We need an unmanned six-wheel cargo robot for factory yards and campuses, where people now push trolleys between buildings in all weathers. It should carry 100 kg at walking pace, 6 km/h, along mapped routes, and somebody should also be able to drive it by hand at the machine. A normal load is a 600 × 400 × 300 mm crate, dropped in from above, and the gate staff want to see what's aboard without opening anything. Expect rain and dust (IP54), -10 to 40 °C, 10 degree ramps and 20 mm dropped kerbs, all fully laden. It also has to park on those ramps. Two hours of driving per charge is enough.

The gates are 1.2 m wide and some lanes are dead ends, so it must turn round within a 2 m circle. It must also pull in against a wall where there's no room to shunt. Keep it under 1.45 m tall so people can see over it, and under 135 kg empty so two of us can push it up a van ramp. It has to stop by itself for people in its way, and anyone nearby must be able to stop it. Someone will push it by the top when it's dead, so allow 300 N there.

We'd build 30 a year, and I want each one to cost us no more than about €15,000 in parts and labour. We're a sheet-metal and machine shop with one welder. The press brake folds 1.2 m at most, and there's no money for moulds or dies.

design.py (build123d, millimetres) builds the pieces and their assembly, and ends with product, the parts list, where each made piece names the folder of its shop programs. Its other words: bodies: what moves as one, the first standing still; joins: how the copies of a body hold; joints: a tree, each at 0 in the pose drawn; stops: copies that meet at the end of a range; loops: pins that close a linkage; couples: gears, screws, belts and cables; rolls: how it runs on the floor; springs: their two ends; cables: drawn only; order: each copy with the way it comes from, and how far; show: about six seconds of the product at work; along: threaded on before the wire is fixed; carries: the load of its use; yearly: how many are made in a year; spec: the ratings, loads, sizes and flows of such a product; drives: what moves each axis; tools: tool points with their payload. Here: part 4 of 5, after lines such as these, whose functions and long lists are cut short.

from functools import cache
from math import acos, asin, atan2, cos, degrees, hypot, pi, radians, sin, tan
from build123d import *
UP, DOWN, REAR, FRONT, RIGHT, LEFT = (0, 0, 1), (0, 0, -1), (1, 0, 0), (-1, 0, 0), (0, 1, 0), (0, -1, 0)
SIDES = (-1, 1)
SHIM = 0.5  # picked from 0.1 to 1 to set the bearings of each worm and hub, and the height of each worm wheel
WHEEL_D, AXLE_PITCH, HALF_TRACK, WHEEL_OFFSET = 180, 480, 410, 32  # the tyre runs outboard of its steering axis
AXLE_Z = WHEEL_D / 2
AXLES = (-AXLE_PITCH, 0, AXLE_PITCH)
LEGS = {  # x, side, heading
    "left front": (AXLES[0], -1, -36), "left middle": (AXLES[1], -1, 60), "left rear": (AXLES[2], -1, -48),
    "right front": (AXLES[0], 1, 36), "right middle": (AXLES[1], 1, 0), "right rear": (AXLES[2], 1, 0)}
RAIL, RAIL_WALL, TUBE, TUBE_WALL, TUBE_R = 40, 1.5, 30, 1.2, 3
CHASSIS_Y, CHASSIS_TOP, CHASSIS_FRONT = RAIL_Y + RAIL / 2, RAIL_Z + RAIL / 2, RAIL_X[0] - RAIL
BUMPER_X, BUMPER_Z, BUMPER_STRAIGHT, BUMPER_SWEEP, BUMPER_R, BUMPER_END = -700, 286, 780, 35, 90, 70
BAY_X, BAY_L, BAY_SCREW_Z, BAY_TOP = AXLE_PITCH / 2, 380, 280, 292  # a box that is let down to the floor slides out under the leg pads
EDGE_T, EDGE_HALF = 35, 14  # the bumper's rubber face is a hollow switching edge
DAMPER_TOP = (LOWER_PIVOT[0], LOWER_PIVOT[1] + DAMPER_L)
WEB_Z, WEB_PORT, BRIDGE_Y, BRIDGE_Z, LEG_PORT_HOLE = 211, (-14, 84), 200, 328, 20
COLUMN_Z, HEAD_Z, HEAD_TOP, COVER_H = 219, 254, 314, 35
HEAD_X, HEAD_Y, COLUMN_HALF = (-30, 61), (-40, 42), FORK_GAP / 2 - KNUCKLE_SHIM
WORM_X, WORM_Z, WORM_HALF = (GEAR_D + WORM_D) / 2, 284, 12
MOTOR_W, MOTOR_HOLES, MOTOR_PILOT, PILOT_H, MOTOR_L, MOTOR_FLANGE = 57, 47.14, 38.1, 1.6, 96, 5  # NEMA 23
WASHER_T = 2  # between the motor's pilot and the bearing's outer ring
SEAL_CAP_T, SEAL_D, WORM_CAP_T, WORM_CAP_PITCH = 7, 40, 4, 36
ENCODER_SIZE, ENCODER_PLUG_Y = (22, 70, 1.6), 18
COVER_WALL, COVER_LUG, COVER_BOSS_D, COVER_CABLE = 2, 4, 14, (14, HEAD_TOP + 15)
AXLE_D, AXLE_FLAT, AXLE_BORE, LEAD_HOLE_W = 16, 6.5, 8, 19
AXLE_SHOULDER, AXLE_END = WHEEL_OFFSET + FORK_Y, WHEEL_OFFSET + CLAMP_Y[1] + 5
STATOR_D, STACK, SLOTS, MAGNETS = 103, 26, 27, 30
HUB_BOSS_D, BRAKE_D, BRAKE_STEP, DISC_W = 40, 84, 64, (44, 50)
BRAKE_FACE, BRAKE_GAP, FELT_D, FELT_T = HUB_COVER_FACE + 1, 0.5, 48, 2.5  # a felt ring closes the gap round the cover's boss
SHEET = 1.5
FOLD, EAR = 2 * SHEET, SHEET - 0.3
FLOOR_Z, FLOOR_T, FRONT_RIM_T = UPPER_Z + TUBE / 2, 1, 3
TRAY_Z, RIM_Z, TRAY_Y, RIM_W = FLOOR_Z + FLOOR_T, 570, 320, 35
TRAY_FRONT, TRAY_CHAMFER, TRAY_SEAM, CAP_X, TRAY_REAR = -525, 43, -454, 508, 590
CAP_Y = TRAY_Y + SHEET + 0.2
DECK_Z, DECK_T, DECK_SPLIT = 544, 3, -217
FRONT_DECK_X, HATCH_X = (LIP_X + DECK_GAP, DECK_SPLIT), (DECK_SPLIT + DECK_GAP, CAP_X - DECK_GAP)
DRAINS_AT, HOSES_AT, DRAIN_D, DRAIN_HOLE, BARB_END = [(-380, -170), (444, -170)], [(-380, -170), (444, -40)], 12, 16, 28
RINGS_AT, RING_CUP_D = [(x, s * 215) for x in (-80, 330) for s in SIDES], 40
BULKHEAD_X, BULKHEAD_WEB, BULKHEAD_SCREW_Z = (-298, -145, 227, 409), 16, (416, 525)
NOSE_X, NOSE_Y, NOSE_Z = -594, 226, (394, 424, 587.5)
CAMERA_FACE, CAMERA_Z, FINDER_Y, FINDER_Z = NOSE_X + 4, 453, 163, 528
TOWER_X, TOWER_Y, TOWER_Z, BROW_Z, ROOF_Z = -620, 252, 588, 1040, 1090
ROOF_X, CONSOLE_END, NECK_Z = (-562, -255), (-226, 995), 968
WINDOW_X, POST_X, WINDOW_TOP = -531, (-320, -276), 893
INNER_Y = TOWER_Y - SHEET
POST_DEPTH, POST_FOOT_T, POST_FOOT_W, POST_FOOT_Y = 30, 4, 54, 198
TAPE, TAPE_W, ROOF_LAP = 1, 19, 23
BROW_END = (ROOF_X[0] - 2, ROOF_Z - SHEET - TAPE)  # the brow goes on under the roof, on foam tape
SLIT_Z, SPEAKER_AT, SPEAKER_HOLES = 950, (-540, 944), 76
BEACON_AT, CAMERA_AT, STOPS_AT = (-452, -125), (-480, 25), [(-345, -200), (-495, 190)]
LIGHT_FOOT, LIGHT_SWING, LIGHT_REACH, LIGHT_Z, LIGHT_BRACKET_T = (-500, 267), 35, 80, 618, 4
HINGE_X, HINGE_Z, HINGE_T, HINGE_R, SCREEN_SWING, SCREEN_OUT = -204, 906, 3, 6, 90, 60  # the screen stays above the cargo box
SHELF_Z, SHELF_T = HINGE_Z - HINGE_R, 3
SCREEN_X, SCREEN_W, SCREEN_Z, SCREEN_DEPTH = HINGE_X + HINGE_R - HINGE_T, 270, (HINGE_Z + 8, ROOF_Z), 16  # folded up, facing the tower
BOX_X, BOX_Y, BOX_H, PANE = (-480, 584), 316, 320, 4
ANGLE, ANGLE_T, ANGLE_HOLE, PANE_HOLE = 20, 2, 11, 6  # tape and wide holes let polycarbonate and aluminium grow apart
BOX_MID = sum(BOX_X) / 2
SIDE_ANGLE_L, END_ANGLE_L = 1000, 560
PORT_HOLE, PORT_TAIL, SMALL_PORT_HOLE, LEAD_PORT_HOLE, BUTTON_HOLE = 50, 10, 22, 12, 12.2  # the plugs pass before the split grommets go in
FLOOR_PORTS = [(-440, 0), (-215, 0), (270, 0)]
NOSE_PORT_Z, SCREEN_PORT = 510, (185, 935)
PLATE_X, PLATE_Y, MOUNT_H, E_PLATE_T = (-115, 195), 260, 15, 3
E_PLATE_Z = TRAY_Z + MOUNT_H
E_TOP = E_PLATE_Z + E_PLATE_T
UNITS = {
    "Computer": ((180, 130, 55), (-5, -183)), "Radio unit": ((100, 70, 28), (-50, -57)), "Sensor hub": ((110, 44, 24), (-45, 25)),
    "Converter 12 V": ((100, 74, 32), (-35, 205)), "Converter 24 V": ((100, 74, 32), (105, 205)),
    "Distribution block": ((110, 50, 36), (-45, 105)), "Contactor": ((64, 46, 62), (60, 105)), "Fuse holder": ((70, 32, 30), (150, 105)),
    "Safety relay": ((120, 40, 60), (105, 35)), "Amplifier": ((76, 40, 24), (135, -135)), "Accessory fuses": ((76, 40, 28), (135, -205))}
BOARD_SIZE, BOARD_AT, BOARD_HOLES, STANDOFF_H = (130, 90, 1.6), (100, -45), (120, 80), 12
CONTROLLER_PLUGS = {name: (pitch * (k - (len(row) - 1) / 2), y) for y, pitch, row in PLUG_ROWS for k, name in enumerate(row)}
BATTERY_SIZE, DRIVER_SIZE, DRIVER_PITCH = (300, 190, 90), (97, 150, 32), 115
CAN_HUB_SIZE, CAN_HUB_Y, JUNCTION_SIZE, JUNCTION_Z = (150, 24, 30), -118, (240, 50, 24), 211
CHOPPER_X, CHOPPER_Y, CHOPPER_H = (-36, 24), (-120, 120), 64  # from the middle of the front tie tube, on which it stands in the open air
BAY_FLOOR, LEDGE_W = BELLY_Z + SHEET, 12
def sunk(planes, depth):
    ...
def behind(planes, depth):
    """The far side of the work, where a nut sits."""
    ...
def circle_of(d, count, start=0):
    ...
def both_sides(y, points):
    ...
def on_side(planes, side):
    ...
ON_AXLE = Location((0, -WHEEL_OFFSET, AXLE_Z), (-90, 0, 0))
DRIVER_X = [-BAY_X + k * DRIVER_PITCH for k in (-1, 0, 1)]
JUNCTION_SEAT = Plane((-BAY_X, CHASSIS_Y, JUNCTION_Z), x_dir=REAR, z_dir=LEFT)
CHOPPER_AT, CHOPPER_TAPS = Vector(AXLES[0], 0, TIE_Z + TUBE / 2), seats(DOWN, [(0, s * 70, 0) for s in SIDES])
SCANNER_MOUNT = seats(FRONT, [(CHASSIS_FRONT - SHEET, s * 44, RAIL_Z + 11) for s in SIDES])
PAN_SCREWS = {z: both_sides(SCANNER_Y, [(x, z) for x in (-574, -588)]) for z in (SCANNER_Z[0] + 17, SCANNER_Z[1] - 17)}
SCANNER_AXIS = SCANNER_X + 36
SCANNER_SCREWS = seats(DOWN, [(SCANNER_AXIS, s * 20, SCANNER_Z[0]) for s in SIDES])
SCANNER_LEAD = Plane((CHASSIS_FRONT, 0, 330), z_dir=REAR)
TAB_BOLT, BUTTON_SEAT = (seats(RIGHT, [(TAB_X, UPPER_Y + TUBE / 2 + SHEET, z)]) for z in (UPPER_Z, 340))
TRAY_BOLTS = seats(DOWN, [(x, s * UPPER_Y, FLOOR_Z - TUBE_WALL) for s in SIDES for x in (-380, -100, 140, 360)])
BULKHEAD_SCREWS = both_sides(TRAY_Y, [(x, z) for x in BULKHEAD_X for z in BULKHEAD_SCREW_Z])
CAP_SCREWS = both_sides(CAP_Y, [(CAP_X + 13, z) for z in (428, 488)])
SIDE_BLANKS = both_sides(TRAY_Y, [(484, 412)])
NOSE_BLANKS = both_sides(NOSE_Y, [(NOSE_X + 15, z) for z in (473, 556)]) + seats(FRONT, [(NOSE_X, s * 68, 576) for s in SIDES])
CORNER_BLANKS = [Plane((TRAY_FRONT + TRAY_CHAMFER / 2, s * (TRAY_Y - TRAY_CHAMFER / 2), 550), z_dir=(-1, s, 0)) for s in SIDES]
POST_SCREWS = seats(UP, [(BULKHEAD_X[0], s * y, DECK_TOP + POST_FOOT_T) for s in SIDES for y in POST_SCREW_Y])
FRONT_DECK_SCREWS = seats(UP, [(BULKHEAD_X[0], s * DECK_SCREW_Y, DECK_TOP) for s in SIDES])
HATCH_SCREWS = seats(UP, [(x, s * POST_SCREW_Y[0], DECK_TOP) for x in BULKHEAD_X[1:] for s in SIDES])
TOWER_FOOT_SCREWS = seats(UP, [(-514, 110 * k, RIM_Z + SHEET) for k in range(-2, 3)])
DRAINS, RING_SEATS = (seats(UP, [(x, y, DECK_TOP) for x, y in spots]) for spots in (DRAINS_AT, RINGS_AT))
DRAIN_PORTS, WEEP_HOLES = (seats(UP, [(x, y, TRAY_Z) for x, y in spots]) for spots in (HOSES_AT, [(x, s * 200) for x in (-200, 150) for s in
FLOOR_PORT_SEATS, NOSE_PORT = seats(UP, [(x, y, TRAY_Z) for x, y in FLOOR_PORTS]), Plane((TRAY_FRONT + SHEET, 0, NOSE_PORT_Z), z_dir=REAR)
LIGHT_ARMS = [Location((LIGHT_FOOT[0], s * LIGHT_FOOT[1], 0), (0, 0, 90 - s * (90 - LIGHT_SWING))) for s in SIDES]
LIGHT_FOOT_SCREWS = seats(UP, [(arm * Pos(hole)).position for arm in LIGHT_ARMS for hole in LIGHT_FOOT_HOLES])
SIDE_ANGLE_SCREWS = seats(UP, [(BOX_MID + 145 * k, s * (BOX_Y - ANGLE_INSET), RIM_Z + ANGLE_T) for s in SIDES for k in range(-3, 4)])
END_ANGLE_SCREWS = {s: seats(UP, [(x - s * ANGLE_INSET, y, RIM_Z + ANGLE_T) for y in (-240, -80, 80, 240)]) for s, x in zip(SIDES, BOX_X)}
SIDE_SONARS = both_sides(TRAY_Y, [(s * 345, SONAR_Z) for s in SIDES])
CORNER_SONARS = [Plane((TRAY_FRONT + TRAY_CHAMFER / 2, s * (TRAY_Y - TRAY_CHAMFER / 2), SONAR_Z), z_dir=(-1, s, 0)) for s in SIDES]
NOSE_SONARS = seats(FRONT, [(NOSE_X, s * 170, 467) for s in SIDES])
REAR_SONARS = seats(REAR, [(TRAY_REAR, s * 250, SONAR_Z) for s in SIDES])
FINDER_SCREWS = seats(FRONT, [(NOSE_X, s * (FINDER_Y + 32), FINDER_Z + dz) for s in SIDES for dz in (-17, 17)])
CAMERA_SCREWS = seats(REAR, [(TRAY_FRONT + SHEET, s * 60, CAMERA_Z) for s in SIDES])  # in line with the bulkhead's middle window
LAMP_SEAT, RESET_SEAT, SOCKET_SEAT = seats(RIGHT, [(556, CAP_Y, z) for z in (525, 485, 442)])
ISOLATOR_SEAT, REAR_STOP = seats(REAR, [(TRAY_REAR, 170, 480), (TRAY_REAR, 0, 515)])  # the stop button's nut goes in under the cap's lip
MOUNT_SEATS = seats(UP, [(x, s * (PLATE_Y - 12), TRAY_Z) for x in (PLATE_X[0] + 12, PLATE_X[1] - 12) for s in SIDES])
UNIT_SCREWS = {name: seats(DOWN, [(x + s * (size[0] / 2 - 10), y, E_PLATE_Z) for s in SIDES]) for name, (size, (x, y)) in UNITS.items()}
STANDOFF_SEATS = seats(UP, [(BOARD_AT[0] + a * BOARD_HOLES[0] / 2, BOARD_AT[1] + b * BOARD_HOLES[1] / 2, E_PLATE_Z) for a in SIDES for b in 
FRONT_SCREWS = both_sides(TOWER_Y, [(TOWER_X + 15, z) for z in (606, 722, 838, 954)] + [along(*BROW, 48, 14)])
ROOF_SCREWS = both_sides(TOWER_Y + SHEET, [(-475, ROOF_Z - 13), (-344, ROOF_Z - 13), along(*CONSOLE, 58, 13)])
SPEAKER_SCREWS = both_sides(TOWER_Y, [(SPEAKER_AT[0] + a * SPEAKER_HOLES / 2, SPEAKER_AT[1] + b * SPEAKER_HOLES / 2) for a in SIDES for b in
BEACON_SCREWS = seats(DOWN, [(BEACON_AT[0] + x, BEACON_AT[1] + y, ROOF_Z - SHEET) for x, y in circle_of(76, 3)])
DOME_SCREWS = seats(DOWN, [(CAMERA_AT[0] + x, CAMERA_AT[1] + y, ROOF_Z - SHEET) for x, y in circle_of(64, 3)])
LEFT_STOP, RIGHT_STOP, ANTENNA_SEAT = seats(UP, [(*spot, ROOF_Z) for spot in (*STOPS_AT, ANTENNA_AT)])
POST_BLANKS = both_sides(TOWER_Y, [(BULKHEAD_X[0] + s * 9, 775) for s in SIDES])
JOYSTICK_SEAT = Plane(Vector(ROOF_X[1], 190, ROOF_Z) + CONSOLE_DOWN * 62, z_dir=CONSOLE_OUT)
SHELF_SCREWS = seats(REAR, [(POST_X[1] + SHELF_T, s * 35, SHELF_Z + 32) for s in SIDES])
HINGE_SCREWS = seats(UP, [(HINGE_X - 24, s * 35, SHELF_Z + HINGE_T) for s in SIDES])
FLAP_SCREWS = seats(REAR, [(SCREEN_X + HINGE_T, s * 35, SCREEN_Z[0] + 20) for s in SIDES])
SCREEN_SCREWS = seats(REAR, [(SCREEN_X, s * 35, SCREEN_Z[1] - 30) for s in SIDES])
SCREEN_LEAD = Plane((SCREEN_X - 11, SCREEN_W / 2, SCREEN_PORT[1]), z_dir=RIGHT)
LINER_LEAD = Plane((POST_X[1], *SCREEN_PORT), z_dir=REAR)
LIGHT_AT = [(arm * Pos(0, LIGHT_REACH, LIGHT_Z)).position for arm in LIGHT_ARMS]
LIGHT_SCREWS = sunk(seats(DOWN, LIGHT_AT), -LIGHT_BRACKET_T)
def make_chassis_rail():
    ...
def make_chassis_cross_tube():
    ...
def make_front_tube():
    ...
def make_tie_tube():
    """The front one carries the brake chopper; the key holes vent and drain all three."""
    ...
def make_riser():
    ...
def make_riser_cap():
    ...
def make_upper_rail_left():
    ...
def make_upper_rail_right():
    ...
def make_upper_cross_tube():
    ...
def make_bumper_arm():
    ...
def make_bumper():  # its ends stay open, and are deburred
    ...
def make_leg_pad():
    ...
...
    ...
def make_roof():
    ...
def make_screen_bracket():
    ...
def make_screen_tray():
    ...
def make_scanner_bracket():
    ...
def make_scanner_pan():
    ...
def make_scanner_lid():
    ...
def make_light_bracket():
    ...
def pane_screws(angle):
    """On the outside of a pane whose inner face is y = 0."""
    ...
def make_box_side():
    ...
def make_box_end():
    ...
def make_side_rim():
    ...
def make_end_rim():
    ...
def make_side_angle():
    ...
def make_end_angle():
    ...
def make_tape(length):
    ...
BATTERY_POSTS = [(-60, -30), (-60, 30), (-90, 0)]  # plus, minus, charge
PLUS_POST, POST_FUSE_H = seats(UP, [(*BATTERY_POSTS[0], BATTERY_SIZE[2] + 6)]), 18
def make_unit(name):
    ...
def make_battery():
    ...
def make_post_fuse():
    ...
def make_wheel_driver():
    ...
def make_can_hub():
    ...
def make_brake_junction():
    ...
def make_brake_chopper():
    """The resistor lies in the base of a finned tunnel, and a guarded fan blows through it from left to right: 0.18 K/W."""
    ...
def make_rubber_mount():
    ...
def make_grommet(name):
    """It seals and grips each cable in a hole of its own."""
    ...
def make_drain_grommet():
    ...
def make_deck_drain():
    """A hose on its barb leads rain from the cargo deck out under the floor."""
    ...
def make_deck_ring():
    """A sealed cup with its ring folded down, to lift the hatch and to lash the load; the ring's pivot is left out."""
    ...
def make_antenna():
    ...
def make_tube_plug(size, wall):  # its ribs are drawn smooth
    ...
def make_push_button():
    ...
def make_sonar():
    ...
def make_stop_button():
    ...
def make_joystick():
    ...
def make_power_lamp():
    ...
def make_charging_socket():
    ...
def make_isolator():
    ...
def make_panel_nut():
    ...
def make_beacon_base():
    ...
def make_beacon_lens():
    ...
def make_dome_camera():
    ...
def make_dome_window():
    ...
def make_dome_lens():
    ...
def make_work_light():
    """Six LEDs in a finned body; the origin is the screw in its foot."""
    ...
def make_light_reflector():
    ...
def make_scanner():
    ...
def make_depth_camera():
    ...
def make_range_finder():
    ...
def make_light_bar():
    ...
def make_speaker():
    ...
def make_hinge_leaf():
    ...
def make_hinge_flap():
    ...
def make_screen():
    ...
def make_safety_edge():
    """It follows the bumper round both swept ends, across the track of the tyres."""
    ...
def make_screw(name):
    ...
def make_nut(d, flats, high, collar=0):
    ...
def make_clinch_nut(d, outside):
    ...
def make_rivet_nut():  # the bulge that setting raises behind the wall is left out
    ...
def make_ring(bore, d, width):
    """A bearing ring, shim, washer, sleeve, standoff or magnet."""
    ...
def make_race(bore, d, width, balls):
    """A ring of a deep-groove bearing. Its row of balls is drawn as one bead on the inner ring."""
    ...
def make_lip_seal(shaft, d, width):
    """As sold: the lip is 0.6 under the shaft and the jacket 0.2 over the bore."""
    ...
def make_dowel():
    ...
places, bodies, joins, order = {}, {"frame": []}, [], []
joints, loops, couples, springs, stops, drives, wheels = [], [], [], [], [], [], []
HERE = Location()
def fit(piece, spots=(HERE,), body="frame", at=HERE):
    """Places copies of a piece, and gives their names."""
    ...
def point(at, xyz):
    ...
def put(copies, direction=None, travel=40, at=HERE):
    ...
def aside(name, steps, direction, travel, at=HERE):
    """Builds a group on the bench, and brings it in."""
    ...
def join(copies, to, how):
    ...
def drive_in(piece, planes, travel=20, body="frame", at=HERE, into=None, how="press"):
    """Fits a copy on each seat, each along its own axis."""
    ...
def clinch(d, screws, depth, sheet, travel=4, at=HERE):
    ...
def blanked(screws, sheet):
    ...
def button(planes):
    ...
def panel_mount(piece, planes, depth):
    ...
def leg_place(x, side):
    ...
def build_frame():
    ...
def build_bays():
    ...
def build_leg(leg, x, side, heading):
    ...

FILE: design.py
def build_tray():
    floor, front, rim, nose, cap = fit("Tray floor"), fit("Tray front"), fit("Front rim"), fit("Nose"), fit("Rear cap")
    sides = {-1: fit("Tray side left"), 1: fit("Tray side right")}
    shell = put(front) + put(join(rim, front, "weld"), UP) + put(join(nose, front, "weld"), FRONT)
    for s, side in sides.items():
        shell += put(join(side, front + rim, "weld"), REAR)
    for s, side in sides.items():
        shell += clinch(5, on_side(TRAY_BOLTS, s), TUBE_WALL + FLOOR_T + SHEET, side) + clinch(4, on_side(SIDE_ANGLE_SCREWS, s), ANGLE_T + SHEET, side)
    shell += clinch(4, NOSE_BLANKS, SHEET, nose) + blanked(CORNER_BLANKS, front)
    for d, screws, foot in ((5, TOWER_FOOT_SCREWS, SHEET), (5, LIGHT_FOOT_SCREWS, LIGHT_BRACKET_T), (4, END_ANGLE_SCREWS[-1], ANGLE_T)):
        shell += clinch(d, screws, foot + FRONT_RIM_T, rim)
    shell += put(fit("Depth camera"), UP, 160) + drive_in("Button screw M4x8", CAMERA_SCREWS + NOSE_BLANKS)
    for s in SIDES:
        shell += put(fit("Range finder", [Location((NOSE_X + SHEET, s * FINDER_Y, FINDER_Z), (90 - s * 90, 0, 0))]), UP, 90)
    shell += drive_in("Button screw M3x8", FINDER_SCREWS) + panel_mount("Sonar", NOSE_SONARS + CORNER_SONARS, 20)
    shell += drive_in("Nose grommet", [NOSE_PORT], into=front)
    deck_nuts = sunk(POST_SCREWS, POST_FOOT_T) + FRONT_DECK_SCREWS + HATCH_SCREWS
    for x in BULKHEAD_X:
        here = lambda planes: [p for p in planes if abs(p.origin.X - x) < 1]
        bulkhead = fit("Bulkhead", [Pos(x, 0, 0)])
        nuts = clinch(5, here(BULKHEAD_SCREWS), 2 * SHEET, bulkhead) + clinch(5, here(deck_nuts), DECK_T + SHEET, bulkhead)
        shell += aside(f"bulkhead at {x}", put(bulkhead) + nuts, REAR, TRAY_REAR - x)
    shell += drive_in("Button screw M5x10", BULKHEAD_SCREWS) + panel_mount("Sonar", SIDE_SONARS, 60)
    for s, side in sides.items():
        shell += clinch(4, on_side(CAP_SCREWS, s), CAP_Y - TRAY_Y + SHEET, side) + blanked(on_side(SIDE_BLANKS, s), side)
    bottom = put(floor) + clinch(5, MOUNT_SEATS, FLOOR_T, floor) + drive_in("Drain grommet", DRAIN_PORTS)
    for port, seat in zip(("Front", "Middle", "Rear"), FLOOR_PORT_SEATS):
        bottom += drive_in(f"{port} port grommet", [seat], into=floor)
    steps = aside("floor", bottom, UP, 40) + aside("tray", shell, UP, 60) + drive_in("Button screw M5x10", TRAY_BOLTS, 45)
    end = put(cap) + clinch(4, END_ANGLE_SCREWS[1], ANGLE_T + SHEET, cap, 40) + panel_mount("Power lamp", [LAMP_SEAT], 30) + panel_mount("Charging socket", [SOCKET_SEAT], 30) + panel_mount("Isolator", [ISOLATOR_SEAT], 45)
    end += panel_mount("Stop button", [REAR_STOP], 50) + panel_mount("Sonar", REAR_SONARS, 20) + button([RESET_SEAT])
    steps += aside("rear cap", end, REAR, 60) + drive_in("Button screw M4x8", CAP_SCREWS)
    plate = fit("Electronics plate")
    bench = put(plate) + put(join(fit("Standoff", STANDOFF_SEATS), plate, "press"), DOWN, 20)
    for name, (_, spot) in UNITS.items():
        bench += put(fit(name, [Pos(*spot, E_TOP)]), UP, 20)
    bench += drive_in("Button screw M4x12", sum(UNIT_SCREWS.values(), [])) + put(fit("Controller board", [Pos(*BOARD_AT, E_PLATE_Z + STANDOFF_H)]), UP, 20)
    bench += drive_in("Button screw M3x6", sunk(STANDOFF_SEATS, -STANDOFF_H - BOARD_SIZE[2]))
    steps += drive_in("Rubber mount", MOUNT_SEATS) + aside("electronics", bench, UP, 180) + drive_in("Button screw M5x10", sunk(MOUNT_SEATS, -MOUNT_H - E_PLATE_T))
    for panel, seal, drain, rings in zip(("Front deck", "Deck hatch"), ("Front deck seal", "Hatch seal"), DRAINS, ([], RING_SEATS)):
        lid = fit(panel)
        fitted = put(lid) + put(join(fit(seal), lid, "glue"), UP) + drive_in("Deck drain", [drain], 35) + drive_in("Panel nut", behind([drain], DECK_T), 35)
        fitted += drive_in("Deck ring", rings) + drive_in("Ring nut", behind(rings, DECK_T))
        steps += aside(panel.lower(), fitted, UP, 200)
    screws = FRONT_DECK_SCREWS + HATCH_SCREWS
    return steps + drive_in("Sealing washer", screws) + drive_in("Button screw M5x10", sunk(screws, -1))


def build_tower():
    liner, front, roof = fit("Tower liner"), fit("Tower front"), fit("Roof")
    sides = dict(zip(SIDES, fit("Tower side", [Pos(0, -TOWER_Y - INNER_Y, 0), HERE])))
    shell, nuts = put(liner), clinch(4, SHELF_SCREWS, SHELF_T + SHEET, liner) + drive_in("Liner grommet", [LINER_LEAD])
    for s, side in sides.items():
        post, foot = (fit(piece, [Location((BULKHEAD_X[0], 0, 0), (0, 0, 90 - s * 90))]) for piece in ("Tower post", "Post foot"))
        shell += put(join([side], liner, "weld"), (0, s, 0)) + put(join(post, [side], "weld"), (0, -s, 0)) + put(join(foot, post, "weld"), DOWN)
        nuts += clinch(4, on_side(ROOF_SCREWS, s), 2 * SHEET, [side]) + clinch(4, on_side(POST_BLANKS, s), 2 * SHEET, post, 35)
    shell += nuts + drive_in("Button screw M4x8", POST_BLANKS) + put(fit("Speaker", both_sides(INNER_Y, [SPEAKER_AT])), UP, 200) + drive_in("Button screw M4x8", SPEAKER_SCREWS)
    steps = aside("tower", shell, UP, 60) + drive_in("Button screw M5x10", TOWER_FOOT_SCREWS)
    for s in SIDES:
        steps.append({"put": fit("Button screw M5x12", on_side(POST_SCREWS, s)), "path": [[0, 0, 40], [0, -s * 50, 0], [150, 0, 0]]})
    face = put(front) + put(join(fit("Hood"), front, "weld"), FRONT) + clinch(4, FRONT_SCREWS, 2 * SHEET, front) + put(join(fit("Light bar"), front, "glue"), REAR)
    face += put(join(fit("Roof tape", [Plane((ROOF_X[0] + 1, 0, BROW_END[1]), x_dir=RIGHT, z_dir=REAR)]), front, "glue"), UP)
    steps += aside("tower front", face, FRONT, 90) + drive_in("Button screw M4x8", FRONT_SCREWS)
    top = put(roof) + put(fit("Beacon base") + fit("Beacon lens", [Pos(*BEACON_AT, ROOF_Z + 64)]), UP) + drive_in("Button screw M5x10", BEACON_SCREWS)
    top += put(fit("Dome camera") + fit("Dome window") + fit("Dome lens"), UP) + drive_in("Button screw M4x8", DOME_SCREWS)
    top += panel_mount("Stop button", [LEFT_STOP, RIGHT_STOP], 50) + panel_mount("Joystick", [JOYSTICK_SEAT], 30) + panel_mount("Antenna", [ANTENNA_SEAT], 14)
    steps += aside("roof", top, UP, 110) + drive_in("Button screw M4x8", ROOF_SCREWS)
    shelf, hinge = fit("Screen bracket"), fit("Hinge leaf") + fit("Hinge flap", body="screen")
    steps += aside("screen bracket", put(shelf) + clinch(4, HINGE_SCREWS, HINGE_T + SHELF_T, shelf), REAR, 90) + drive_in("Button screw M4x12", SHELF_SCREWS, 90)
    screen = put(fit("Screen tray", body="screen")) + put(fit("Screen", body="screen"), FRONT) + drive_in("Button screw M4x8", SCREEN_SCREWS, 20, "screen")
    joints.append({"name": "screen tilt", "type": "hinge", "on": "frame", "moves": "screen", "at": [HINGE_X, 0, HINGE_Z], "axis": RIGHT, "range": [0, SCREEN_SWING], "holds_by": hinge})
    steps += put(hinge, REAR, 60) + drive_in("Button screw M4x12", HINGE_SCREWS)
    return steps + aside("screen", screen, UP, 200) + drive_in("Button screw M4x12", FLAP_SCREWS, 20, "screen")


def build_wall(kind, length, at):
    """A pane, screwed through its tape to its angle."""
    angle, tape, wall = fit(f"{kind} angle", [Pos(0, TAPE, 0)], at=at), fit(f"{kind} tape", at=at), fit(f"Box {kind.lower()}", at=at)
    screws = pane_screws(length)
    steps = put(angle) + clinch(4, screws, PANE + TAPE + ANGLE_T, angle, at=at) + put(join(tape, angle, "glue"), LEFT, 20, at) + put(join(wall, tape, "glue"), LEFT, 20, at)
    return wall, steps + drive_in("Pane washer", screws, at=at) + drive_in("Button screw M4x12", sunk(screws, -0.8), at=at)


def build_fittings():
    bracket = fit("Scanner bracket")
    low, high = PAN_SCREWS.values()
    steps = aside("scanner bracket", put(bracket) + clinch(4, low + high, 2 * SHEET, bracket) + drive_in("Scanner grommet", [SCANNER_LEAD], into=bracket), FRONT, 60) + drive_in("Button screw M5x16", SCANNER_MOUNT)
    pan = put(fit("Scanner pan")) + put(fit("Scanner"), UP) + drive_in("Button screw M4x8", SCANNER_SCREWS)
    steps += aside("scanner", pan, DOWN, 120) + put(fit("Scanner lid"), FRONT, 90) + drive_in("Button screw M4x8", low + high)
    steps += put(fit("Light bracket", LIGHT_ARMS), UP) + drive_in("Button screw M5x12", LIGHT_FOOT_SCREWS)
    for spot in LIGHT_AT:
        steps += put(fit("Work light", [Pos(spot)]) + fit("Light reflector", [Pos(spot)]), UP)
    steps += drive_in("Button screw M6x12", LIGHT_SCREWS)
    ends = [Location((x - s * PANE, 0, RIM_Z), (0, 0, s * 90)) for s, x in zip(SIDES, BOX_X)]
    flanks = [Location((BOX_MID, s * (BOX_Y - PANE), RIM_Z), (0, 0, 90 + s * 90)) for s in SIDES]
    top, end_walls, end_rims, side_rims = Pos(0, 0, BOX_H - PANE), [], [], []
    for s, end, at in zip(SIDES, ("front", "rear"), ends):
        wall, bench = build_wall("End", END_ANGLE_L, at)
        rim = join(fit("End rim", [at * top]), wall, "glue")
        steps += aside(f"{end} wall", bench + put(rim, UP), LEFT, 2 * BOX_Y) + drive_in("Button screw M4x8", END_ANGLE_SCREWS[s])
        end_walls, end_rims = end_walls + wall, end_rims + rim
    for flank, at in zip(("left", "right"), flanks):
        wall, bench = build_wall("Side", SIDE_ANGLE_L, at)
        steps += aside(f"{flank} wall", bench, UP, BOX_H + 10)
        side_rims += join(fit("Side rim", [at * top]), join(wall, end_walls, "glue") + end_rims, "glue")
    return steps + drive_in("Button screw M4x8", SIDE_ANGLE_SCREWS) + put(side_rims, UP)


order += build_frame() + build_bays()
for leg_name, stance in LEGS.items():
    order += build_leg(leg_name, *stance)
order += build_tray() + build_tower() + build_fittings()


# ---------------------------------------------------------------- harness

cables, taken = [], {}
OVER_UNITS, OVER_RAILS, HANGING_Z, SHEATH_END = 490, 340, 285, LEAD_HOLE_W + 14
FRONT_PORT, MIDDLE_PORT, REAR_PORT = FLOOR_PORTS
LANES, PORT_END = circle_of(31, 9, 10) + circle_of(13, 4, 45), FLOOR_Z - PORT_TAIL - 1
BRIDGE_LANES = [(-0.5, 3.5), (-6, -2), (4, -3)]  # wheel, brake, steering


def lay(d, *corners, ease=5):
    """A cable in straight runs with rounded corners. A corner is a point on the frame, or (body, point)."""
    owners = [corner[0] if isinstance(corner, tuple) and isinstance(corner[0], str) else "frame" for corner in corners]
    spots = [Vector(corner[1] if owner != "frame" else corner) for owner, corner in zip(owners, corners)]
    headings = [(end - start).normalized() for start, end in zip(spots, spots[1:])]
    turns, through = [False, *((a - b).length > 1e-3 for a, b in zip(headings, headings[1:])), False], []
    for k, (start, end) in enumerate(zip(spots, spots[1:])):
        heading, length, bends = headings[k], (end - start).length, turns[k:k + 2]
        cut = min(ease * d, length / max(sum(bends), 1))
        for owner, spot in ((owners[k], start + heading * cut * bends[0]), (owners[k + 1], end - heading * cut * bends[1])):
            if not through or (spot - Vector(through[-1][1])).length > 1:
                through.append([owner, [round(v, 2) for v in spot], [round(v, 4) for v in heading]])
    cables.append({"d": d, "finish": "black rubber", "through": through})


def leads_through(seat, hole):
    """Place and diameter of each cable that runs through a hole in the seat's plane."""
    for cable in cables:
        spots = [seat.to_local_coords(Vector(spot)) for _, spot, _ in cable["through"]]
        yield from ((a.X, a.Y, cable["d"]) for a, b in zip(spots, spots[1:]) if a.Z * b.Z < 0 and hypot(a.X, a.Y) < hole / 2)


def next_free(what):
    taken[what] = taken.get(what, -1) + 1
    return taken[what]


def raised(spot, z):
    return Vector(spot.X, spot.Y, z)


def socket(size, at, side, pitch=9):
    """The next free socket on a unit's ledge."""
    length, width, height = size
    return Vector(at) + Vector(13 - length / 2 + pitch * next_free((at, side)), side * (width + LEDGE_W) / 2, height / 2 + 5)


def on_unit(name, side):
    return socket(UNITS[name][0], (*UNITS[name][1], E_TOP), side)


def on_driver(x, side):
    return socket(DRIVER_SIZE, (x, 0, BAY_FLOOR), side)


def on_board(name):
    return Vector(BOARD_AT) + Vector(*CONTROLLER_PLUGS[name], E_PLATE_Z + STANDOFF_H + BOARD_SIZE[2])


def drop(spot, z):
    """The last two corners of a cable that comes down on a socket."""
    return [raised(spot, z), spot]


def looped(spot, z, reach=95):
    """The last corners of a cable into a chassis box: a loop across the box lets it down to the floor."""
    turn = spot - Vector(0, reach if spot.Y > 0 else -reach, 0)
    return [raised(turn, z), raised(turn, spot.Z + 50), *drop(spot, spot.Z + 50)]


def on_can_hub():
    return socket(CAN_HUB_SIZE, (-BAY_X, CAN_HUB_Y, BAY_FLOOR), 1, 13)


def into_junction(z):
    """The last corners of a cable to the brake junction's next free socket, with a loop across the box."""
    plug = JUNCTION_SEAT.from_local_coords((-16 + 18 * next_free("junction"), (JUNCTION_SIZE[1] + LEDGE_W) / 2, JUNCTION_SIZE[2] / 2 + 5))
    return [Vector(plug.X, y, high) for y, high in ((50, z), (50, plug.Z + 45), (-60, plug.Z + 45), (-60, plug.Z))] + [plug]


def between(d, start, end):
    z = max(start.Z, end.Z, OVER_UNITS - 25) + 25
    lay(d, *drop(start, z)[::-1], *drop(end, z))


def forward(spot, x, y=0):
    """Corners from a socket, through the bulkheads' windows at y, as far as x."""
    k = next_free((y, x > 0))
    y, z = y + 9 * (k % 7 - 3), OVER_UNITS - 12 + 8 * (k // 7)
    leave = max(spot.X + 45, PLATE_X[1]) if x > 0 else min(spot.X - 45, PLATE_X[0])
    return [*drop(spot, z)[::-1], Vector(leave, y, z), Vector(x, y, z)]


def down(spot, port, z):
    """Corners from a socket, down through a grommet in the floor to the height z."""
    lane = Vector(port) + Vector(LANES[next_free(port)])
    run = forward(spot, lane.X)[:-1]
    return [*run, raised(lane, run[-1].Z), raised(lane, PORT_END), raised(lane, z)]


def into_nose(spot):
    """Corners from a socket, through the grommet in the tray's front wall."""
    k = next_free("nose")
    y, z = 8 * (k % 4 - 1.5), NOSE_PORT_Z + 7 * (k // 4 - 1.5)
    return [*forward(spot, BULKHEAD_X[0] - 40), Vector(TRAY_FRONT + 50, y, z), Vector(TRAY_FRONT - 28, y, z)]


def into_head(d, spot, *corners):
    run = into_nose(spot)
    shaft = Vector(run[-1].X - 8 * (next_free("shaft") // 4), 2 * run[-1].Y, SLIT_Z - 50)
    lay(d, *run[:-1], Vector(shaft.X, run[-1].Y, run[-1].Z), shaft, *corners)


def back_of(seat, depth, clear=25):
    """The last two corners of a cable to the back of a panel fitting."""
    return [seat.offset(-depth - clear).origin, seat.offset(-depth).origin]


def wire_supply():
    plus, minus, charge = (Vector(BAY_X + x, y, BAY_FLOOR + BATTERY_SIZE[2] + 6) for x, y in BATTERY_POSTS)
    spare = lambda y, z: [(BAY_X - 150, y, z), (BAY_X - 150, y + 50, z), (BAY_X - 20, y + 50, z + 12)]  # 200 mm of slack over the pack
    lane = Vector(REAR_PORT) + Vector(LANES[next_free(REAR_PORT)])
    studs = [ISOLATOR_SEAT.offset(-45).origin + Vector(0, 0, dz) for dz in (-5, 5)]
    lay(7, *drop(plus + Vector(0, 0, POST_FUSE_H), 328)[::-1], *spare(-80, 328), *(raised(lane, z) for z in (OVER_RAILS, PORT_END, 450)), (430, 30, 450), studs[0] - Vector(50, 0, 0), studs[0])
    lay(7, *forward(on_unit("Fuse holder", 1), 430, 200), studs[1] - Vector(50, 0, 0), studs[1])
    lay(7, *down(on_unit("Distribution block", 1), REAR_PORT, OVER_RAILS), *spare(30, 328)[::-1], *drop(minus, 328))
    lane = Vector(REAR_PORT) + Vector(LANES[next_free(REAR_PORT)])
    lay(5, *drop(charge, 310)[::-1], *spare(-10, 310), *(raised(lane, z) for z in (322, PORT_END, 438)), (430, 50, 438), *back_of(SOCKET_SEAT, 30, 40))
    between(7, on_unit("Fuse holder", -1), on_unit("Contactor", -1))
    between(7, on_unit("Contactor", 1), on_unit("Distribution block", 1))
    between(5, on_unit("Fuse holder", 1), on_unit("Converter 12 V", -1))
    for converter in ("Converter 12 V", "Converter 24 V"):
        between(5, on_unit("Distribution block", 1), on_unit(converter, -1))
    for load in (on_board("supply"), on_unit("Computer", 1), on_unit("Accessory fuses", -1)):
        between(4, on_unit("Converter 12 V", -1), load)
    for load in ("Radio unit", "Amplifier", "Safety relay"):
        between(4, on_unit("Accessory fuses", 1), on_unit(load, -1))
    for plug, unit, side in (("run", "Safety relay", -1), ("stopped", "Safety relay", -1), ("computer", "Computer", 1), ("hub", "Sensor hub", 1)):
        between(3, on_board(plug), on_unit(unit, side))
    for unit in ("Contactor", "Converter 24 V"):
        between(4, on_unit("Safety relay", 1), on_unit(unit, -1))
    between(4, on_unit("Safety relay", -1), on_unit("Sensor hub", -1))
    for unit in ("Radio unit", "Amplifier"):
        between(4, on_unit(unit, 1), on_unit("Computer", 1))
    for d, unit, y in ((5, "Distribution block", -72), (3, "Safety relay", -60)):  # the chopper's supply and its thermostat
        lay(d, *down(on_unit(unit, -1), FRONT_PORT, OVER_RAILS), *drop(CHOPPER_AT + Vector(CHOPPER_X[0] + 6, y, CHOPPER_H), OVER_RAILS))
    lay(5, *down(on_unit("Safety relay", 1), MIDDLE_PORT, OVER_RAILS - 15), *into_junction(OVER_RAILS - 15))
    feeds = [(7, on_unit("Distribution block", -1), on_driver(x, 1)) for x in DRIVER_X]
    feeds += [(5, on_unit("Distribution block", -1), on_can_hub()), (4, on_board("chassis"), on_can_hub()), (4, on_unit("Safety relay", -1), on_can_hub())]
    feeds += [(6, on_unit("Safety relay", 1), on_driver(DRIVER_X[2], -1))]
    for d, source, plug in feeds:
        lay(d, *down(source, MIDDLE_PORT, OVER_RAILS - 15), *looped(plug, OVER_RAILS - 15, 150))
    chain = [on_can_hub(), *(on_driver(x, -1) for x in (DRIVER_X[0], DRIVER_X[0], DRIVER_X[1], DRIVER_X[1], DRIVER_X[2]))]
    for a, b in zip(chain[::2], chain[1::2]):
        lay(5, *drop(a, 230)[::-1], *drop(b, 230))


def wire_leg(leg, x, side, heading):
    at = leg_place(x, side)
    turn, knuckle, fork = at * Rot(0, 0, heading), f"{leg} knuckle", f"{leg} fork"
    on = lambda body, place, *points: [(body, point(place, xyz)) for xyz in points]
    driver = DRIVER_X[(0, 2, 1)[AXLES.index(x)]]

    def along_chassis(lane, to):
        """Through the bridge between the cheeks, and in hanging loops to above the rail at x = to."""
        y, toward, (u, v) = side * (CHASSIS_Y + 33 - 7 * lane), 1 if to > x else -1, BRIDGE_LANES[lane]
        holds = [x] + [axle for axle in AXLES[::toward] if 0 < (axle - x) / (to - x) < 1] + [to]
        corners = [point(at, (u, inboard, BRIDGE_Z + v)) for inboard in (BRIDGE_Y - 24, BRIDGE_Y - 4, BRIDGE_Y + 6, HALF_TRACK - abs(y))]
        for a, b in zip(holds, holds[1:]):
            corners += [(a + toward * 55, y, OVER_RAILS - 8)] if abs(b - a) > 200 else []
            corners += [((a + b) / 2, y, HANGING_Z - 4 * lane), (b - toward * 55, y, OVER_RAILS - 8)] if abs(b - a) > 250 else []
        return corners + [(to, side * (CHASSIS_Y + 10), OVER_RAILS - 8)]

    hand = 1 if heading > 0 else -1

    def up_leg(u, *bow):
        """A bow that leaves slack for the whole steering range, then up through the knuckle's web. Each corner is a swing, a reach and a height."""
        rise = [(WEB_PORT[0] + u, WEB_PORT[1], z) for z in (WEB_Z - 40, WEB_Z - 3, WEB_Z + 5, DAMPER_TOP[1] + 4)]
        return [(body, point(at * Rot(0, 0, swing), (0, reach, z))) for body, (swing, reach, z) in zip((fork, knuckle), bow)] + on(knuckle, at, *rise)

    motor_swing, brake_swing = 0.75 * heading + hand * 45, heading / 2 + hand * 55
    brake_reach = 112 if heading else 140  # a straight leg's bow stands further out, to go round the fork at full lock
    motor_bow, brake_bow = [(motor_swing, 130, z) for z in (AXLE_Z, 150)], [(brake_swing, brake_reach, 140), (brake_swing / 2, 98, 152)]
    axle_end, brake_top = AXLE_END - WHEEL_OFFSET, (BRAKE_STEP + AXLE_SHOULDER) / 2 - WHEEL_OFFSET
    motor_lead = on(fork, turn, *[(0, y, AXLE_Z) for y in (SHEATH_END - WHEEL_OFFSET, axle_end + 2, axle_end + 30)]) + up_leg(3.5, *motor_bow)
    brake_lead = on(fork, turn, (0, brake_top, AXLE_Z + BRAKE_D / 2 - 8), (0, brake_top, AXLE_Z + 55), (-hand * 45, brake_top, AXLE_Z + 55)) + up_leg(-4, *brake_bow)
    leads = ((WHEEL_LEAD_D, 0, motor_lead, looped(on_driver(driver, side), OVER_RAILS - 8)), (BRAKE_LEAD_D, 1, brake_lead, into_junction(OVER_RAILS - 8)))
    for d, lane, corners, end in leads:
        lay(d, *corners, *along_chassis(lane, end[-1].X), *end, ease=50 / d)
    phases = [(u, LEAD_HOLE_W - 1, (5 * u, -34.5, STACK / 2 + 2.5)) for u in (-1.8, 0, 1.8)]
    for u, w, end in phases + [(0, LEAD_HOLE_W + 1, (0, -36, STACK / 2 + 5.8))]:  # three windings and the Hall board
        lay(1.5, *on(fork, turn * ON_AXLE, (u, 0, SHEATH_END), (u, 0, w), (u, -20, w), end))
    flank, driver_y, plug = WORM_X - MOTOR_W / 2, HEAD_Y[1] + MOTOR_L - 12, on_can_hub()
    feed = on(knuckle, at, (flank, driver_y, WORM_Z - 12), (-24, driver_y, WORM_Z - 12), (-20, driver_y + 18, WORM_Z + 26))
    lay(5, *feed, *along_chassis(2, plug.X), *looped(plug, OVER_RAILS - 8), ease=7)
    u, z = COVER_CABLE
    outside = [(-3, HEAD_Y[1] + 34, WORM_Z + 30), (-3, HEAD_Y[1] + 54, WORM_Z + 10), (-12, driver_y, WORM_Z + 10), (flank, driver_y, WORM_Z + 10)]
    lay(3, *on(knuckle, at, (0, ENCODER_PLUG_Y, HEAD_TOP + ENCODER_SIZE[2]), (0, ENCODER_PLUG_Y, z), *[(u, HEAD_Y[1] + dy, z) for dy in (-16, -5, 3, 18)], *outside))


def wire_fittings():
    for s, spot, plug in zip(SIDES, LIGHT_AT, ("light left", "light right")):
        x, y = spot.X, spot.Y + s * 10
        outside = [(x + 14, y, LIGHT_Z + 40), (x + 52, y, LIGHT_Z + 30), (x + 36, y - s * 6, RIM_Z - 20), (TRAY_FRONT - 14, s * 280, 440), (TRAY_FRONT - 16, s * 240, 350), (FRONT_PORT[0], s * 220, 350)]
        lay(6, *outside, *down(on_board(plug), FRONT_PORT, 350)[::-1], ease=10)
    eye = SCANNER_LEAD.origin
    for s, unit in zip(SIDES, ("Computer", "Safety relay")):
        lay(5, *down(on_unit(unit, 1), FRONT_PORT, eye.Z), eye + Vector(50, 3.5 * s, 0), (SCANNER_AXIS + 27, 3.5 * s, eye.Z))
    edge = Vector(BUMPER_X - TUBE / 2 - 4, 80, BUMPER_Z + EDGE_HALF)
    lay(3, *down(on_unit("Safety relay", 1), FRONT_PORT, CHASSIS_TOP + 10), (CHASSIS_FRONT + 20, edge.Y, CHASSIS_TOP + 10), *drop(edge, CHASSIS_TOP + 2))
    lay(3, *forward(on_unit("Safety relay", 1), 430, 200), *back_of(RESET_SEAT, 14, 40))
    for s, seat in zip(SIDES, REAR_SONARS):
        lay(3, *forward(on_unit("Sensor hub", s), 430, s * 200), *back_of(seat, 20))
    lay(3, *down(on_unit("Computer", 1), MIDDLE_PORT, OVER_RAILS + 10), *back_of(BUTTON_SEAT[0], 14, 120))
    lay(3, *forward(on_board("lamp"), 430, 200), *back_of(LAMP_SEAT, 30))
    for seat in SIDE_SONARS + CORNER_SONARS:
        side = 1 if seat.origin.Y > 0 else -1
        lay(3, *forward(on_unit("Sensor hub", side), BULKHEAD_X[0] - 25 if seat.origin.X < 0 else BULKHEAD_X[2] + 25, side * 200), *back_of(seat, 20))
    for s, seat in zip(SIDES, NOSE_SONARS):
        lay(3, *into_nose(on_unit("Sensor hub", s)), (TRAY_FRONT - 20, seat.origin.Y, NOSE_PORT_Z - 15), *back_of(seat, 20, 28))
        lay(3, *into_nose(on_unit("Sensor hub", s)), (TRAY_FRONT - 20, s * FINDER_Y, FINDER_Z), (NOSE_X + SHEET + 16, s * FINDER_Y, FINDER_Z))
        into_head(3, on_unit("Amplifier", 1), (SPEAKER_AT[0], s * 150, SPEAKER_AT[1]), (SPEAKER_AT[0], s * (INNER_Y - 40), SPEAKER_AT[1]))
    run = into_nose(on_unit("Computer", 1))
    lay(4, *run, raised(run[-1], CAMERA_Z + 18))
    into_head(3, on_board("bar"), (TOWER_X + 45, 0, SLIT_Z), (TOWER_X + 14, 0, SLIT_Z))
    into_head(4, on_board("beacon"), *drop(Vector(*BEACON_AT, ROOF_Z), BROW_Z - 40))
    into_head(4, on_unit("Safety relay", -1), *back_of(RIGHT_STOP, 50))
    lay(4, *[spot + Vector(6, 0, 0) for spot in back_of(RIGHT_STOP, 50)[::-1]], *back_of(LEFT_STOP, 50))  # on to the left button, in series
    plug, z = on_unit("Safety relay", -1), OVER_UNITS + 15
    lay(4, *drop(plug, z)[::-1], Vector(430, plug.Y, z), *back_of(REAR_STOP, 50))
    into_head(5, on_unit("Radio unit", -1), (WINDOW_X, 0, SLIT_Z + 20), *back_of(ANTENNA_SEAT, 14, 50))
    into_head(3, on_board("joystick"), (WINDOW_X, 30, SLIT_Z), *back_of(JOYSTICK_SEAT, 30))
    for s, unit in zip(SIDES, ("Computer", "Accessory fuses")):  # data and supply
        into_head(4, on_unit(unit, 1), *drop(Vector(CAMERA_AT[0], CAMERA_AT[1] + 3 * s, ROOF_Z), BROW_Z - 40))
        y, z = SCREEN_PORT[0], SCREEN_PORT[1] + 2.5 * s
        loop = [(WINDOW_X + 10, y, z), (POST_X[1] + 25, y, z), (HINGE_X - 25, y + 25, z)]
        into_head(4, on_unit(unit, 1), *loop, *[("screen", (SCREEN_LEAD.origin.X, SCREEN_W / 2 + out, z)) for out in (60, 3, -5)])


def lay_hoses():
    """The hatch's hose has slack to lift the hatch and pull it off its barb."""
    for drain, port in zip(DRAINS, DRAIN_PORTS):
        top, low = drain.offset(-BARB_END).origin, port.origin
        bow = [raised(top, 470), (top.X + 100, top.Y + 10, 462), (low.X + 100, low.Y - 10, 452), raised(low, 445)] if top.Y != low.Y else []
        lay(DRAIN_D, top, *bow, raised(low, FLOOR_Z - 15), ease=3.5)


wire_supply()
for leg_name, stance in LEGS.items():
    wire_leg(leg_name, *stance)
wire_fittings()
lay_hoses()

if __name__ == "__main__":
    assembly = Compound(children=[
        *[at * make_chassis_rail() for at in places["Chassis rail"]],  # Chassis rail
        *[at * make_chassis_cross_tube() for at in places["Chassis cross tube"]],  # Chassis cross tube
        *[at * make_front_tube() for at in places["Front tube"]],  # Front tube
        *[at * make_leg_pad() for at in places["Leg pad"]],  # Leg pad
        *[at * make_cheek() for at in places["Cheek"]],  # Cheek
        *[at * make_cable_bridge() for at in places["Cable bridge"]],  # Cable bridge
        *[at * make_tie_tube() for at in places["Tie tube"]],  # Tie tube
        *[at * make_bumper_arm() for at in places["Bumper arm"]],  # Bumper arm
        *[at * make_bumper() for at in places["Bumper"]],  # Bumper
        *[at * make_upper_cross_tube() for at in places["Upper cross tube"]],  # Upper cross tube
        *[at * make_riser() for at in places["Riser"]],  # Riser
        *[at * make_riser_cap() for at in places["Riser cap"]],  # Riser cap
        *[at * make_upper_rail_left() for at in places["Upper rail left"]],  # Upper rail left
        *[at * make_upper_rail_right() for at in places["Upper rail right"]],  # Upper rail right
        *[at * make_grommet("Bridge grommet") for at in places["Bridge grommet"]],  # Bridge grommet
        *[at * make_safety_edge() for at in places["Safety edge"]],  # Safety edge
        *[at * make_battery_box() for at in places["Battery box"]],  # Battery box
        *[at * make_battery() for at in places["Battery"]],  # Battery
        *[at * make_battery_strap() for at in places["Battery strap"]],  # Battery strap
        *[at * make_post_fuse() for at in places["Post fuse"]],  # Post fuse
        *[at * make_driver_box() for at in places["Driver box"]],  # Driver box
        *[at * make_wheel_driver() for at in places["Wheel driver"]],  # Wheel driver
        *[at * make_can_hub() for at in places["CAN hub"]],  # CAN hub
        *[at * make_brake_chopper() for at in places["Brake chopper"]],  # Brake chopper

        *[at * make_brake_junction() for at in places["Brake junction"]],  # Brake junction
        *[at * make_front_plate() for at in places["Front plate"]],  # Front plate
        *[at * make_switch_tab() for at in places["Switch tab"]],  # Switch tab
        *[at * make_push_button() for at in places["Push button"]],  # Push button
        *[at * make_link() for at in places["Link"]],  # Link
        *[at * make_link_bush() for at in places["Link bush"]],  # Link bush
        *[at * make_short_pin() for at in places["Short pin"]],  # Short pin
        *[at * make_leg_head() for at in places["Leg head"]],  # Leg head
        *[at * make_steering_shaft() for at in places["Steering shaft"]],  # Steering shaft
        *[at * make_seal_cap() for at in places["Seal cap"]],  # Seal cap
        *[at * make_index_tab() for at in places["Index tab"]],  # Index tab
        *[at * make_taper_cone() for at in places["Taper cone"]],  # Taper cone
        *[at * make_taper_cup() for at in places["Taper cup"]],  # Taper cup
        *[at * make_bearing_spacer() for at in places["Bearing spacer"]],  # Bearing spacer
        *[at * make_key() for at in places["Key"]],  # Key
        *[at * make_worm_wheel() for at in places["Worm wheel"]],  # Worm wheel
        *[at * make_wheel_shim() for at in places["Wheel shim"]],  # Wheel shim
        *[at * make_worm() for at in places["Worm"]],  # Worm
        *[at * make_worm_shim() for at in places["Worm shim"]],  # Worm shim
        *[at * make_worm_cap() for at in places["Worm cap"]],  # Worm cap
        *[at * make_steering_motor() for at in places["Steering motor"]],  # Steering motor
        *[at * make_steering_rotor() for at in places["Steering rotor"]],  # Steering rotor
        *[at * make_encoder_board() for at in places["Encoder board"]],  # Encoder board
        *[at * make_head_cover() for at in places["Head cover"]],  # Head cover
        *[at * make_grommet("Cover grommet") for at in places["Cover grommet"]],  # Cover grommet
        *[at * make_head_gasket() for at in places["Head gasket"]],  # Head gasket
        *[at * make_knuckle_plate() for at in places["Knuckle plate"]],  # Knuckle plate
        *[at * make_knuckle_web() for at in places["Knuckle web"]],  # Knuckle web
        *[at * make_knuckle_shim() for at in places["Knuckle shim"]],  # Knuckle shim
        *[at * make_grommet("Knuckle grommet") for at in places["Knuckle grommet"]],  # Knuckle grommet
        *[at * make_knuckle_stud() for at in places["Knuckle stud"]],  # Knuckle stud
        *[at * make_fork() for at in places["Fork"]],  # Fork
        *[at * make_dowel() for at in places["Dowel"]],  # Dowel
        *[at * make_axle() for at in places["Axle"]],  # Axle
        *[at * make_hub_stator() for at in places["Hub stator"]],  # Hub stator
        *[at * make_hall_board() for at in places["Hall board"]],  # Hall board
        *[at * make_hub_shell() for at in places["Hub shell"]],  # Hub shell
        *[at * make_hub_cover() for at in places["Hub cover"]],  # Hub cover
        *[at * make_magnet_ring() for at in places["Magnet ring"]],  # Magnet ring
        *[at * make_tyre() for at in places["Tyre"]],  # Tyre
        *[at * make_brake_disc() for at in places["Brake disc"]],  # Brake disc
        *[at * make_brake_body() for at in places["Brake body"]],  # Brake body
        *[at * make_ring(HUB_BOSS_D - 0.4, FELT_D, FELT_T) for at in places["Brake felt"]],  # Brake felt
        *[at * make_axle_block() for at in places["Axle block"]],  # Axle block
        *[at * make_clamp_plate() for at in places["Clamp plate"]],  # Clamp plate
        *[at * make_damper_body() for at in places["Damper body"]],  # Damper body
        *[at * make_damper_rod() for at in places["Damper rod"]],  # Damper rod
        *[at * make_damper_spring() for at in places["Damper spring"]],  # Damper spring
        *[at * make_long_pin() for at in places["Long pin"]],  # Long pin
        *[at * make_tray_floor() for at in places["Tray floor"]],  # Tray floor
        *[at * make_tray_front() for at in places["Tray front"]],  # Tray front
        *[at * make_front_rim() for at in places["Front rim"]],  # Front rim
        *[at * make_rear_cap() for at in places["Rear cap"]],  # Rear cap
        *[at * make_tray_side_left() for at in places["Tray side left"]],  # Tray side left
        *[at * make_tray_side_right() for at in places["Tray side right"]],  # Tray side right
        *[at * make_nose() for at in places["Nose"]],  # Nose
        *[at * make_depth_camera() for at in places["Depth camera"]],  # Depth camera
        *[at * make_range_finder() for at in places["Range finder"]],  # Range finder
        *[at * make_sonar() for at in places["Sonar"]],  # Sonar
        *[at * make_panel_nut() for at in places["Panel nut"]],  # Panel nut
        *[at * make_grommet("Nose grommet") for at in places["Nose grommet"]],  # Nose grommet
        *[at * make_bulkhead() for at in places["Bulkhead"]],  # Bulkhead
        *[at * make_drain_grommet() for at in places["Drain grommet"]],  # Drain grommet
        *[at * make_grommet("Front port grommet") for at in places["Front port grommet"]],  # Front port grommet
        *[at * make_grommet("Middle port grommet") for at in places["Middle port grommet"]],  # Middle port grommet
        *[at * make_grommet("Rear port grommet") for at in places["Rear port grommet"]],  # Rear port grommet
        *[at * make_power_lamp() for at in places["Power lamp"]],  # Power lamp
        *[at * make_charging_socket() for at in places["Charging socket"]],  # Charging socket
        *[at * make_isolator() for at in places["Isolator"]],  # Isolator
        *[at * make_electronics_plate() for at in places["Electronics plate"]],  # Electronics plate
        *[at * make_unit("Computer") for at in places["Computer"]],  # Computer
        *[at * make_unit("Radio unit") for at in places["Radio unit"]],  # Radio unit
        *[at * make_unit("Sensor hub") for at in places["Sensor hub"]],  # Sensor hub
        *[at * make_unit("Converter 12 V") for at in places["Converter 12 V"]],  # Converter 12 V
        *[at * make_unit("Converter 24 V") for at in places["Converter 24 V"]],  # Converter 24 V
        *[at * make_unit("Distribution block") for at in places["Distribution block"]],  # Distribution block
        *[at * make_unit("Contactor") for at in places["Contactor"]],  # Contactor
        *[at * make_unit("Fuse holder") for at in places["Fuse holder"]],  # Fuse holder
        *[at * make_unit("Safety relay") for at in places["Safety relay"]],  # Safety relay
        *[at * make_unit("Amplifier") for at in places["Amplifier"]],  # Amplifier
        *[at * make_unit("Accessory fuses") for at in places["Accessory fuses"]],  # Accessory fuses
        *[at * make_controller_board() for at in places["Controller board"]],  # Controller board
        *[at * make_rubber_mount() for at in places["Rubber mount"]],  # Rubber mount
        *[at * make_front_deck() for at in places["Front deck"]],  # Front deck
        *[at * make_deck_drain() for at in places["Deck drain"]],  # Deck drain
        *[at * make_deck_hatch() for at in places["Deck hatch"]],  # Deck hatch
        *[at * make_deck_ring() for at in places["Deck ring"]],  # Deck ring
        *[at * make_nut(RING_CUP_D, 46, 5) for at in places["Ring nut"]],  # Ring nut
        *[at * make_tower_liner() for at in places["Tower liner"]],  # Tower liner
        *[at * make_tower_front() for at in places["Tower front"]],  # Tower front
        *[at * make_roof() for at in places["Roof"]],  # Roof
        *[at * make_tower_side() for at in places["Tower side"]],  # Tower side
        *[at * make_grommet("Liner grommet") for at in places["Liner grommet"]],  # Liner grommet
        *[at * make_tower_post() for at in places["Tower post"]],  # Tower post
        *[at * make_post_foot() for at in places["Post foot"]],  # Post foot
        *[at * make_speaker() for at in places["Speaker"]],  # Speaker
        *[at * make_hood() for at in places["Hood"]],  # Hood
        *[at * make_light_bar() for at in places["Light bar"]],  # Light bar
        *[at * make_beacon_base() for at in places["Beacon base"]],  # Beacon base
        *[at * make_beacon_lens() for at in places["Beacon lens"]],  # Beacon lens
        *[at * make_dome_camera() for at in places["Dome camera"]],  # Dome camera
        *[at * make_dome_window() for at in places["Dome window"]],  # Dome window
        *[at * make_dome_lens() for at in places["Dome lens"]],  # Dome lens
        *[at * make_stop_button() for at in places["Stop button"]],  # Stop button
        *[at * make_joystick() for at in places["Joystick"]],  # Joystick
        *[at * make_antenna() for at in places["Antenna"]],  # Antenna
        *[at * make_screen_bracket() for at in places["Screen bracket"]],  # Screen bracket
        *[at * make_hinge_leaf() for at in places["Hinge leaf"]],  # Hinge leaf
        *[at * make_hinge_flap() for at in places["Hinge flap"]],  # Hinge flap
        *[at * make_screen_tray() for at in places["Screen tray"]],  # Screen tray
        *[at * make_screen() for at in places["Screen"]],  # Screen
        *[at * make_scanner_bracket() for at in places["Scanner bracket"]],  # Scanner bracket
        *[at * make_grommet("Scanner grommet") for at in places["Scanner grommet"]],  # Scanner grommet
        *[at * make_scanner_pan() for at in places["Scanner pan"]],  # Scanner pan
        *[at * make_scanner() for at in places["Scanner"]],  # Scanner
        *[at * make_scanner_lid() for at in places["Scanner lid"]],  # Scanner lid
        *[at * make_light_bracket() for at in places["Light bracket"]],  # Light bracket
        *[at * make_work_light() for at in places["Work light"]],  # Work light
        *[at * make_light_reflector() for at in places["Light reflector"]],  # Light reflector
        *[at * make_end_angle() for at in places["End angle"]],  # End angle
        *[at * make_side_angle() for at in places["Side angle"]],  # Side angle
        *[at * make_box_end() for at in places["Box end"]],  # Box end
        *[at * make_box_side() for at in places["Box side"]],  # Box side
        *[at * make_end_rim() for at in places["End rim"]],  # End rim
        *[at * make_side_rim() for at in places["Side rim"]],  # Side rim
        *[at * make_rivet_nut() for at in places["Rivet nut M5"]],  # Rivet nut M5
        *[at * make_tube_plug(RAIL, RAIL_WALL) for at in places["Rail plug"]],  # Rail plug
        *[at * make_tube_plug(TUBE, TUBE_WALL) for at in places["Tube plug"]],  # Tube plug
        *[at * make_clinch_nut(5, 8.7) for at in places["Clinch nut M5"]],  # Clinch nut M5
        *[at * make_screw("Button screw M5x10") for at in places["Button screw M5x10"]],  # Button screw M5x10
        *[at * make_screw("Button screw M4x8") for at in places["Button screw M4x8"]],  # Button screw M4x8
        *[at * make_screw("Button screw M5x16") for at in places["Button screw M5x16"]],  # Button screw M5x16
        *[at * make_nut(12, 18, 6) for at in places["Thin nut M12"]],  # Thin nut M12
        *[at * make_nut(8, 13, 6.8, 2.4) for at in places["Lock nut M8"]],  # Lock nut M8
        *[at * make_lip_seal(30, SEAL_D, 7) for at in places["Steering seal"]],  # Steering seal
        *[at * make_ring(22, 29.9, WASHER_T) for at in places["Support washer"]],  # Support washer
        *[at * make_screw("Button screw M4x16") for at in places["Button screw M4x16"]],  # Button screw M4x16
        *[at * make_screw("Button screw M4x20") for at in places["Button screw M4x20"]],  # Button screw M4x20
        *[at * make_nut(12, 18, 10.8, 3.6) for at in places["Lock nut M12"]],  # Lock nut M12
        *[at * make_ring(0, 6, 3) for at in places["Encoder magnet"]],  # Encoder magnet
        *[at * make_ring(10, 15.1, 8) for at in places["Bearing 7000 inner"]],  # Bearing 7000 inner
        *[at * make_ring(15.2, 26, 8) for at in places["Bearing 7000 outer"]],  # Bearing 7000 outer
        *[at * make_ring(17, 21.2, 7) for at in places["Bearing 7903 inner"]],  # Bearing 7903 inner
        *[at * make_ring(21.3, 30, 7) for at in places["Bearing 7903 outer"]],  # Bearing 7903 outer
        *[at * make_screw("Cap screw M4x12") for at in places["Cap screw M4x12"]],  # Cap screw M4x12
        *[at * make_screw("Cap screw M5x14") for at in places["Cap screw M5x14"]],  # Cap screw M5x14
        *[at * make_screw("Set screw M4x6") for at in places["Set screw M4x6"]],  # Set screw M4x6
        *[at * make_screw("Button screw M3x8") for at in places["Button screw M3x8"]],  # Button screw M3x8
        *[at * make_screw("Sunk screw M6x20") for at in places["Sunk screw M6x20"]],  # Sunk screw M6x20
        *[at * make_ring(17, 22.8, 10) for at in places["Bearing 6003 inner"]],  # Bearing 6003 inner
        *[at * make_ring(22.9, 35, 10) for at in places["Bearing 6003 outer"]],  # Bearing 6003 outer
        *[at * make_race(20, 25.2, 9, True) for at in places["Bearing 6904 inner"]],  # Bearing 6904 inner
        *[at * make_race(25.3, 37, 9, False) for at in places["Bearing 6904 outer"]],  # Bearing 6904 outer
        *[at * make_ring(5.7, LEAD_HOLE + 0.2, LEAD_BUSH_L) for at in places["Lead grommet"]],  # Lead grommet
        *[at * make_ring(WHEEL_LEAD_D, AXLE_BORE + 0.7, AXLE_BUSH_L) for at in places["Axle grommet"]],  # Axle grommet
        *[at * make_lip_seal(SEAL_TRACK, 30, 7) for at in places["Axle seal"]],  # Axle seal
        *[at * make_ring(20.1, 25, SHIM) for at in places["Hub shim"]],  # Hub shim
        *[at * make_screw("Button screw M4x12") for at in places["Button screw M4x12"]],  # Button screw M4x12
        *[at * make_screw("Cap screw M6x35") for at in places["Cap screw M6x35"]],  # Cap screw M6x35
        *[at * make_screw("Cap screw M6x20") for at in places["Cap screw M6x20"]],  # Cap screw M6x20
        *[at * make_clinch_nut(4, 7.9) for at in places["Clinch nut M4"]],  # Clinch nut M4
        *[at * make_ring(3, 4.2, STANDOFF_H) for at in places["Standoff"]],  # Standoff
        *[at * make_screw("Button screw M3x6") for at in places["Button screw M3x6"]],  # Button screw M3x6
        *[at * make_deck_seal(FRONT_DECK_X, open_end=True) for at in places["Front deck seal"]],  # Front deck seal
        *[at * make_deck_seal(HATCH_X) for at in places["Hatch seal"]],  # Hatch seal
        *[at * make_ring(5.3, 10, 1) for at in places["Sealing washer"]],  # Sealing washer
        *[at * make_screw("Button screw M5x12") for at in places["Button screw M5x12"]],  # Button screw M5x12
        *[at * make_screw("Button screw M6x12") for at in places["Button screw M6x12"]],  # Button screw M6x12
        *[at * make_tape(END_ANGLE_L) for at in places["End tape"]],  # End tape
        *[at * make_tape(SIDE_ANGLE_L) for at in places["Side tape"]],  # Side tape
        *[at * make_tape(2 * (INNER_Y - FOLD)) for at in places["Roof tape"]],  # Roof tape
        *[at * make_ring(4.3, 9, 0.8) for at in places["Pane washer"]],  # Pane washer
    ])

STEEL, PLATE_STEEL, SHEET_AL, BAR_AL = "mild steel S235", "structural steel S355", "aluminium 5052-H32", "aluminium 6061-T6"
BLACK, WHITE = "#18181a paint", "#f2f1ee paint"
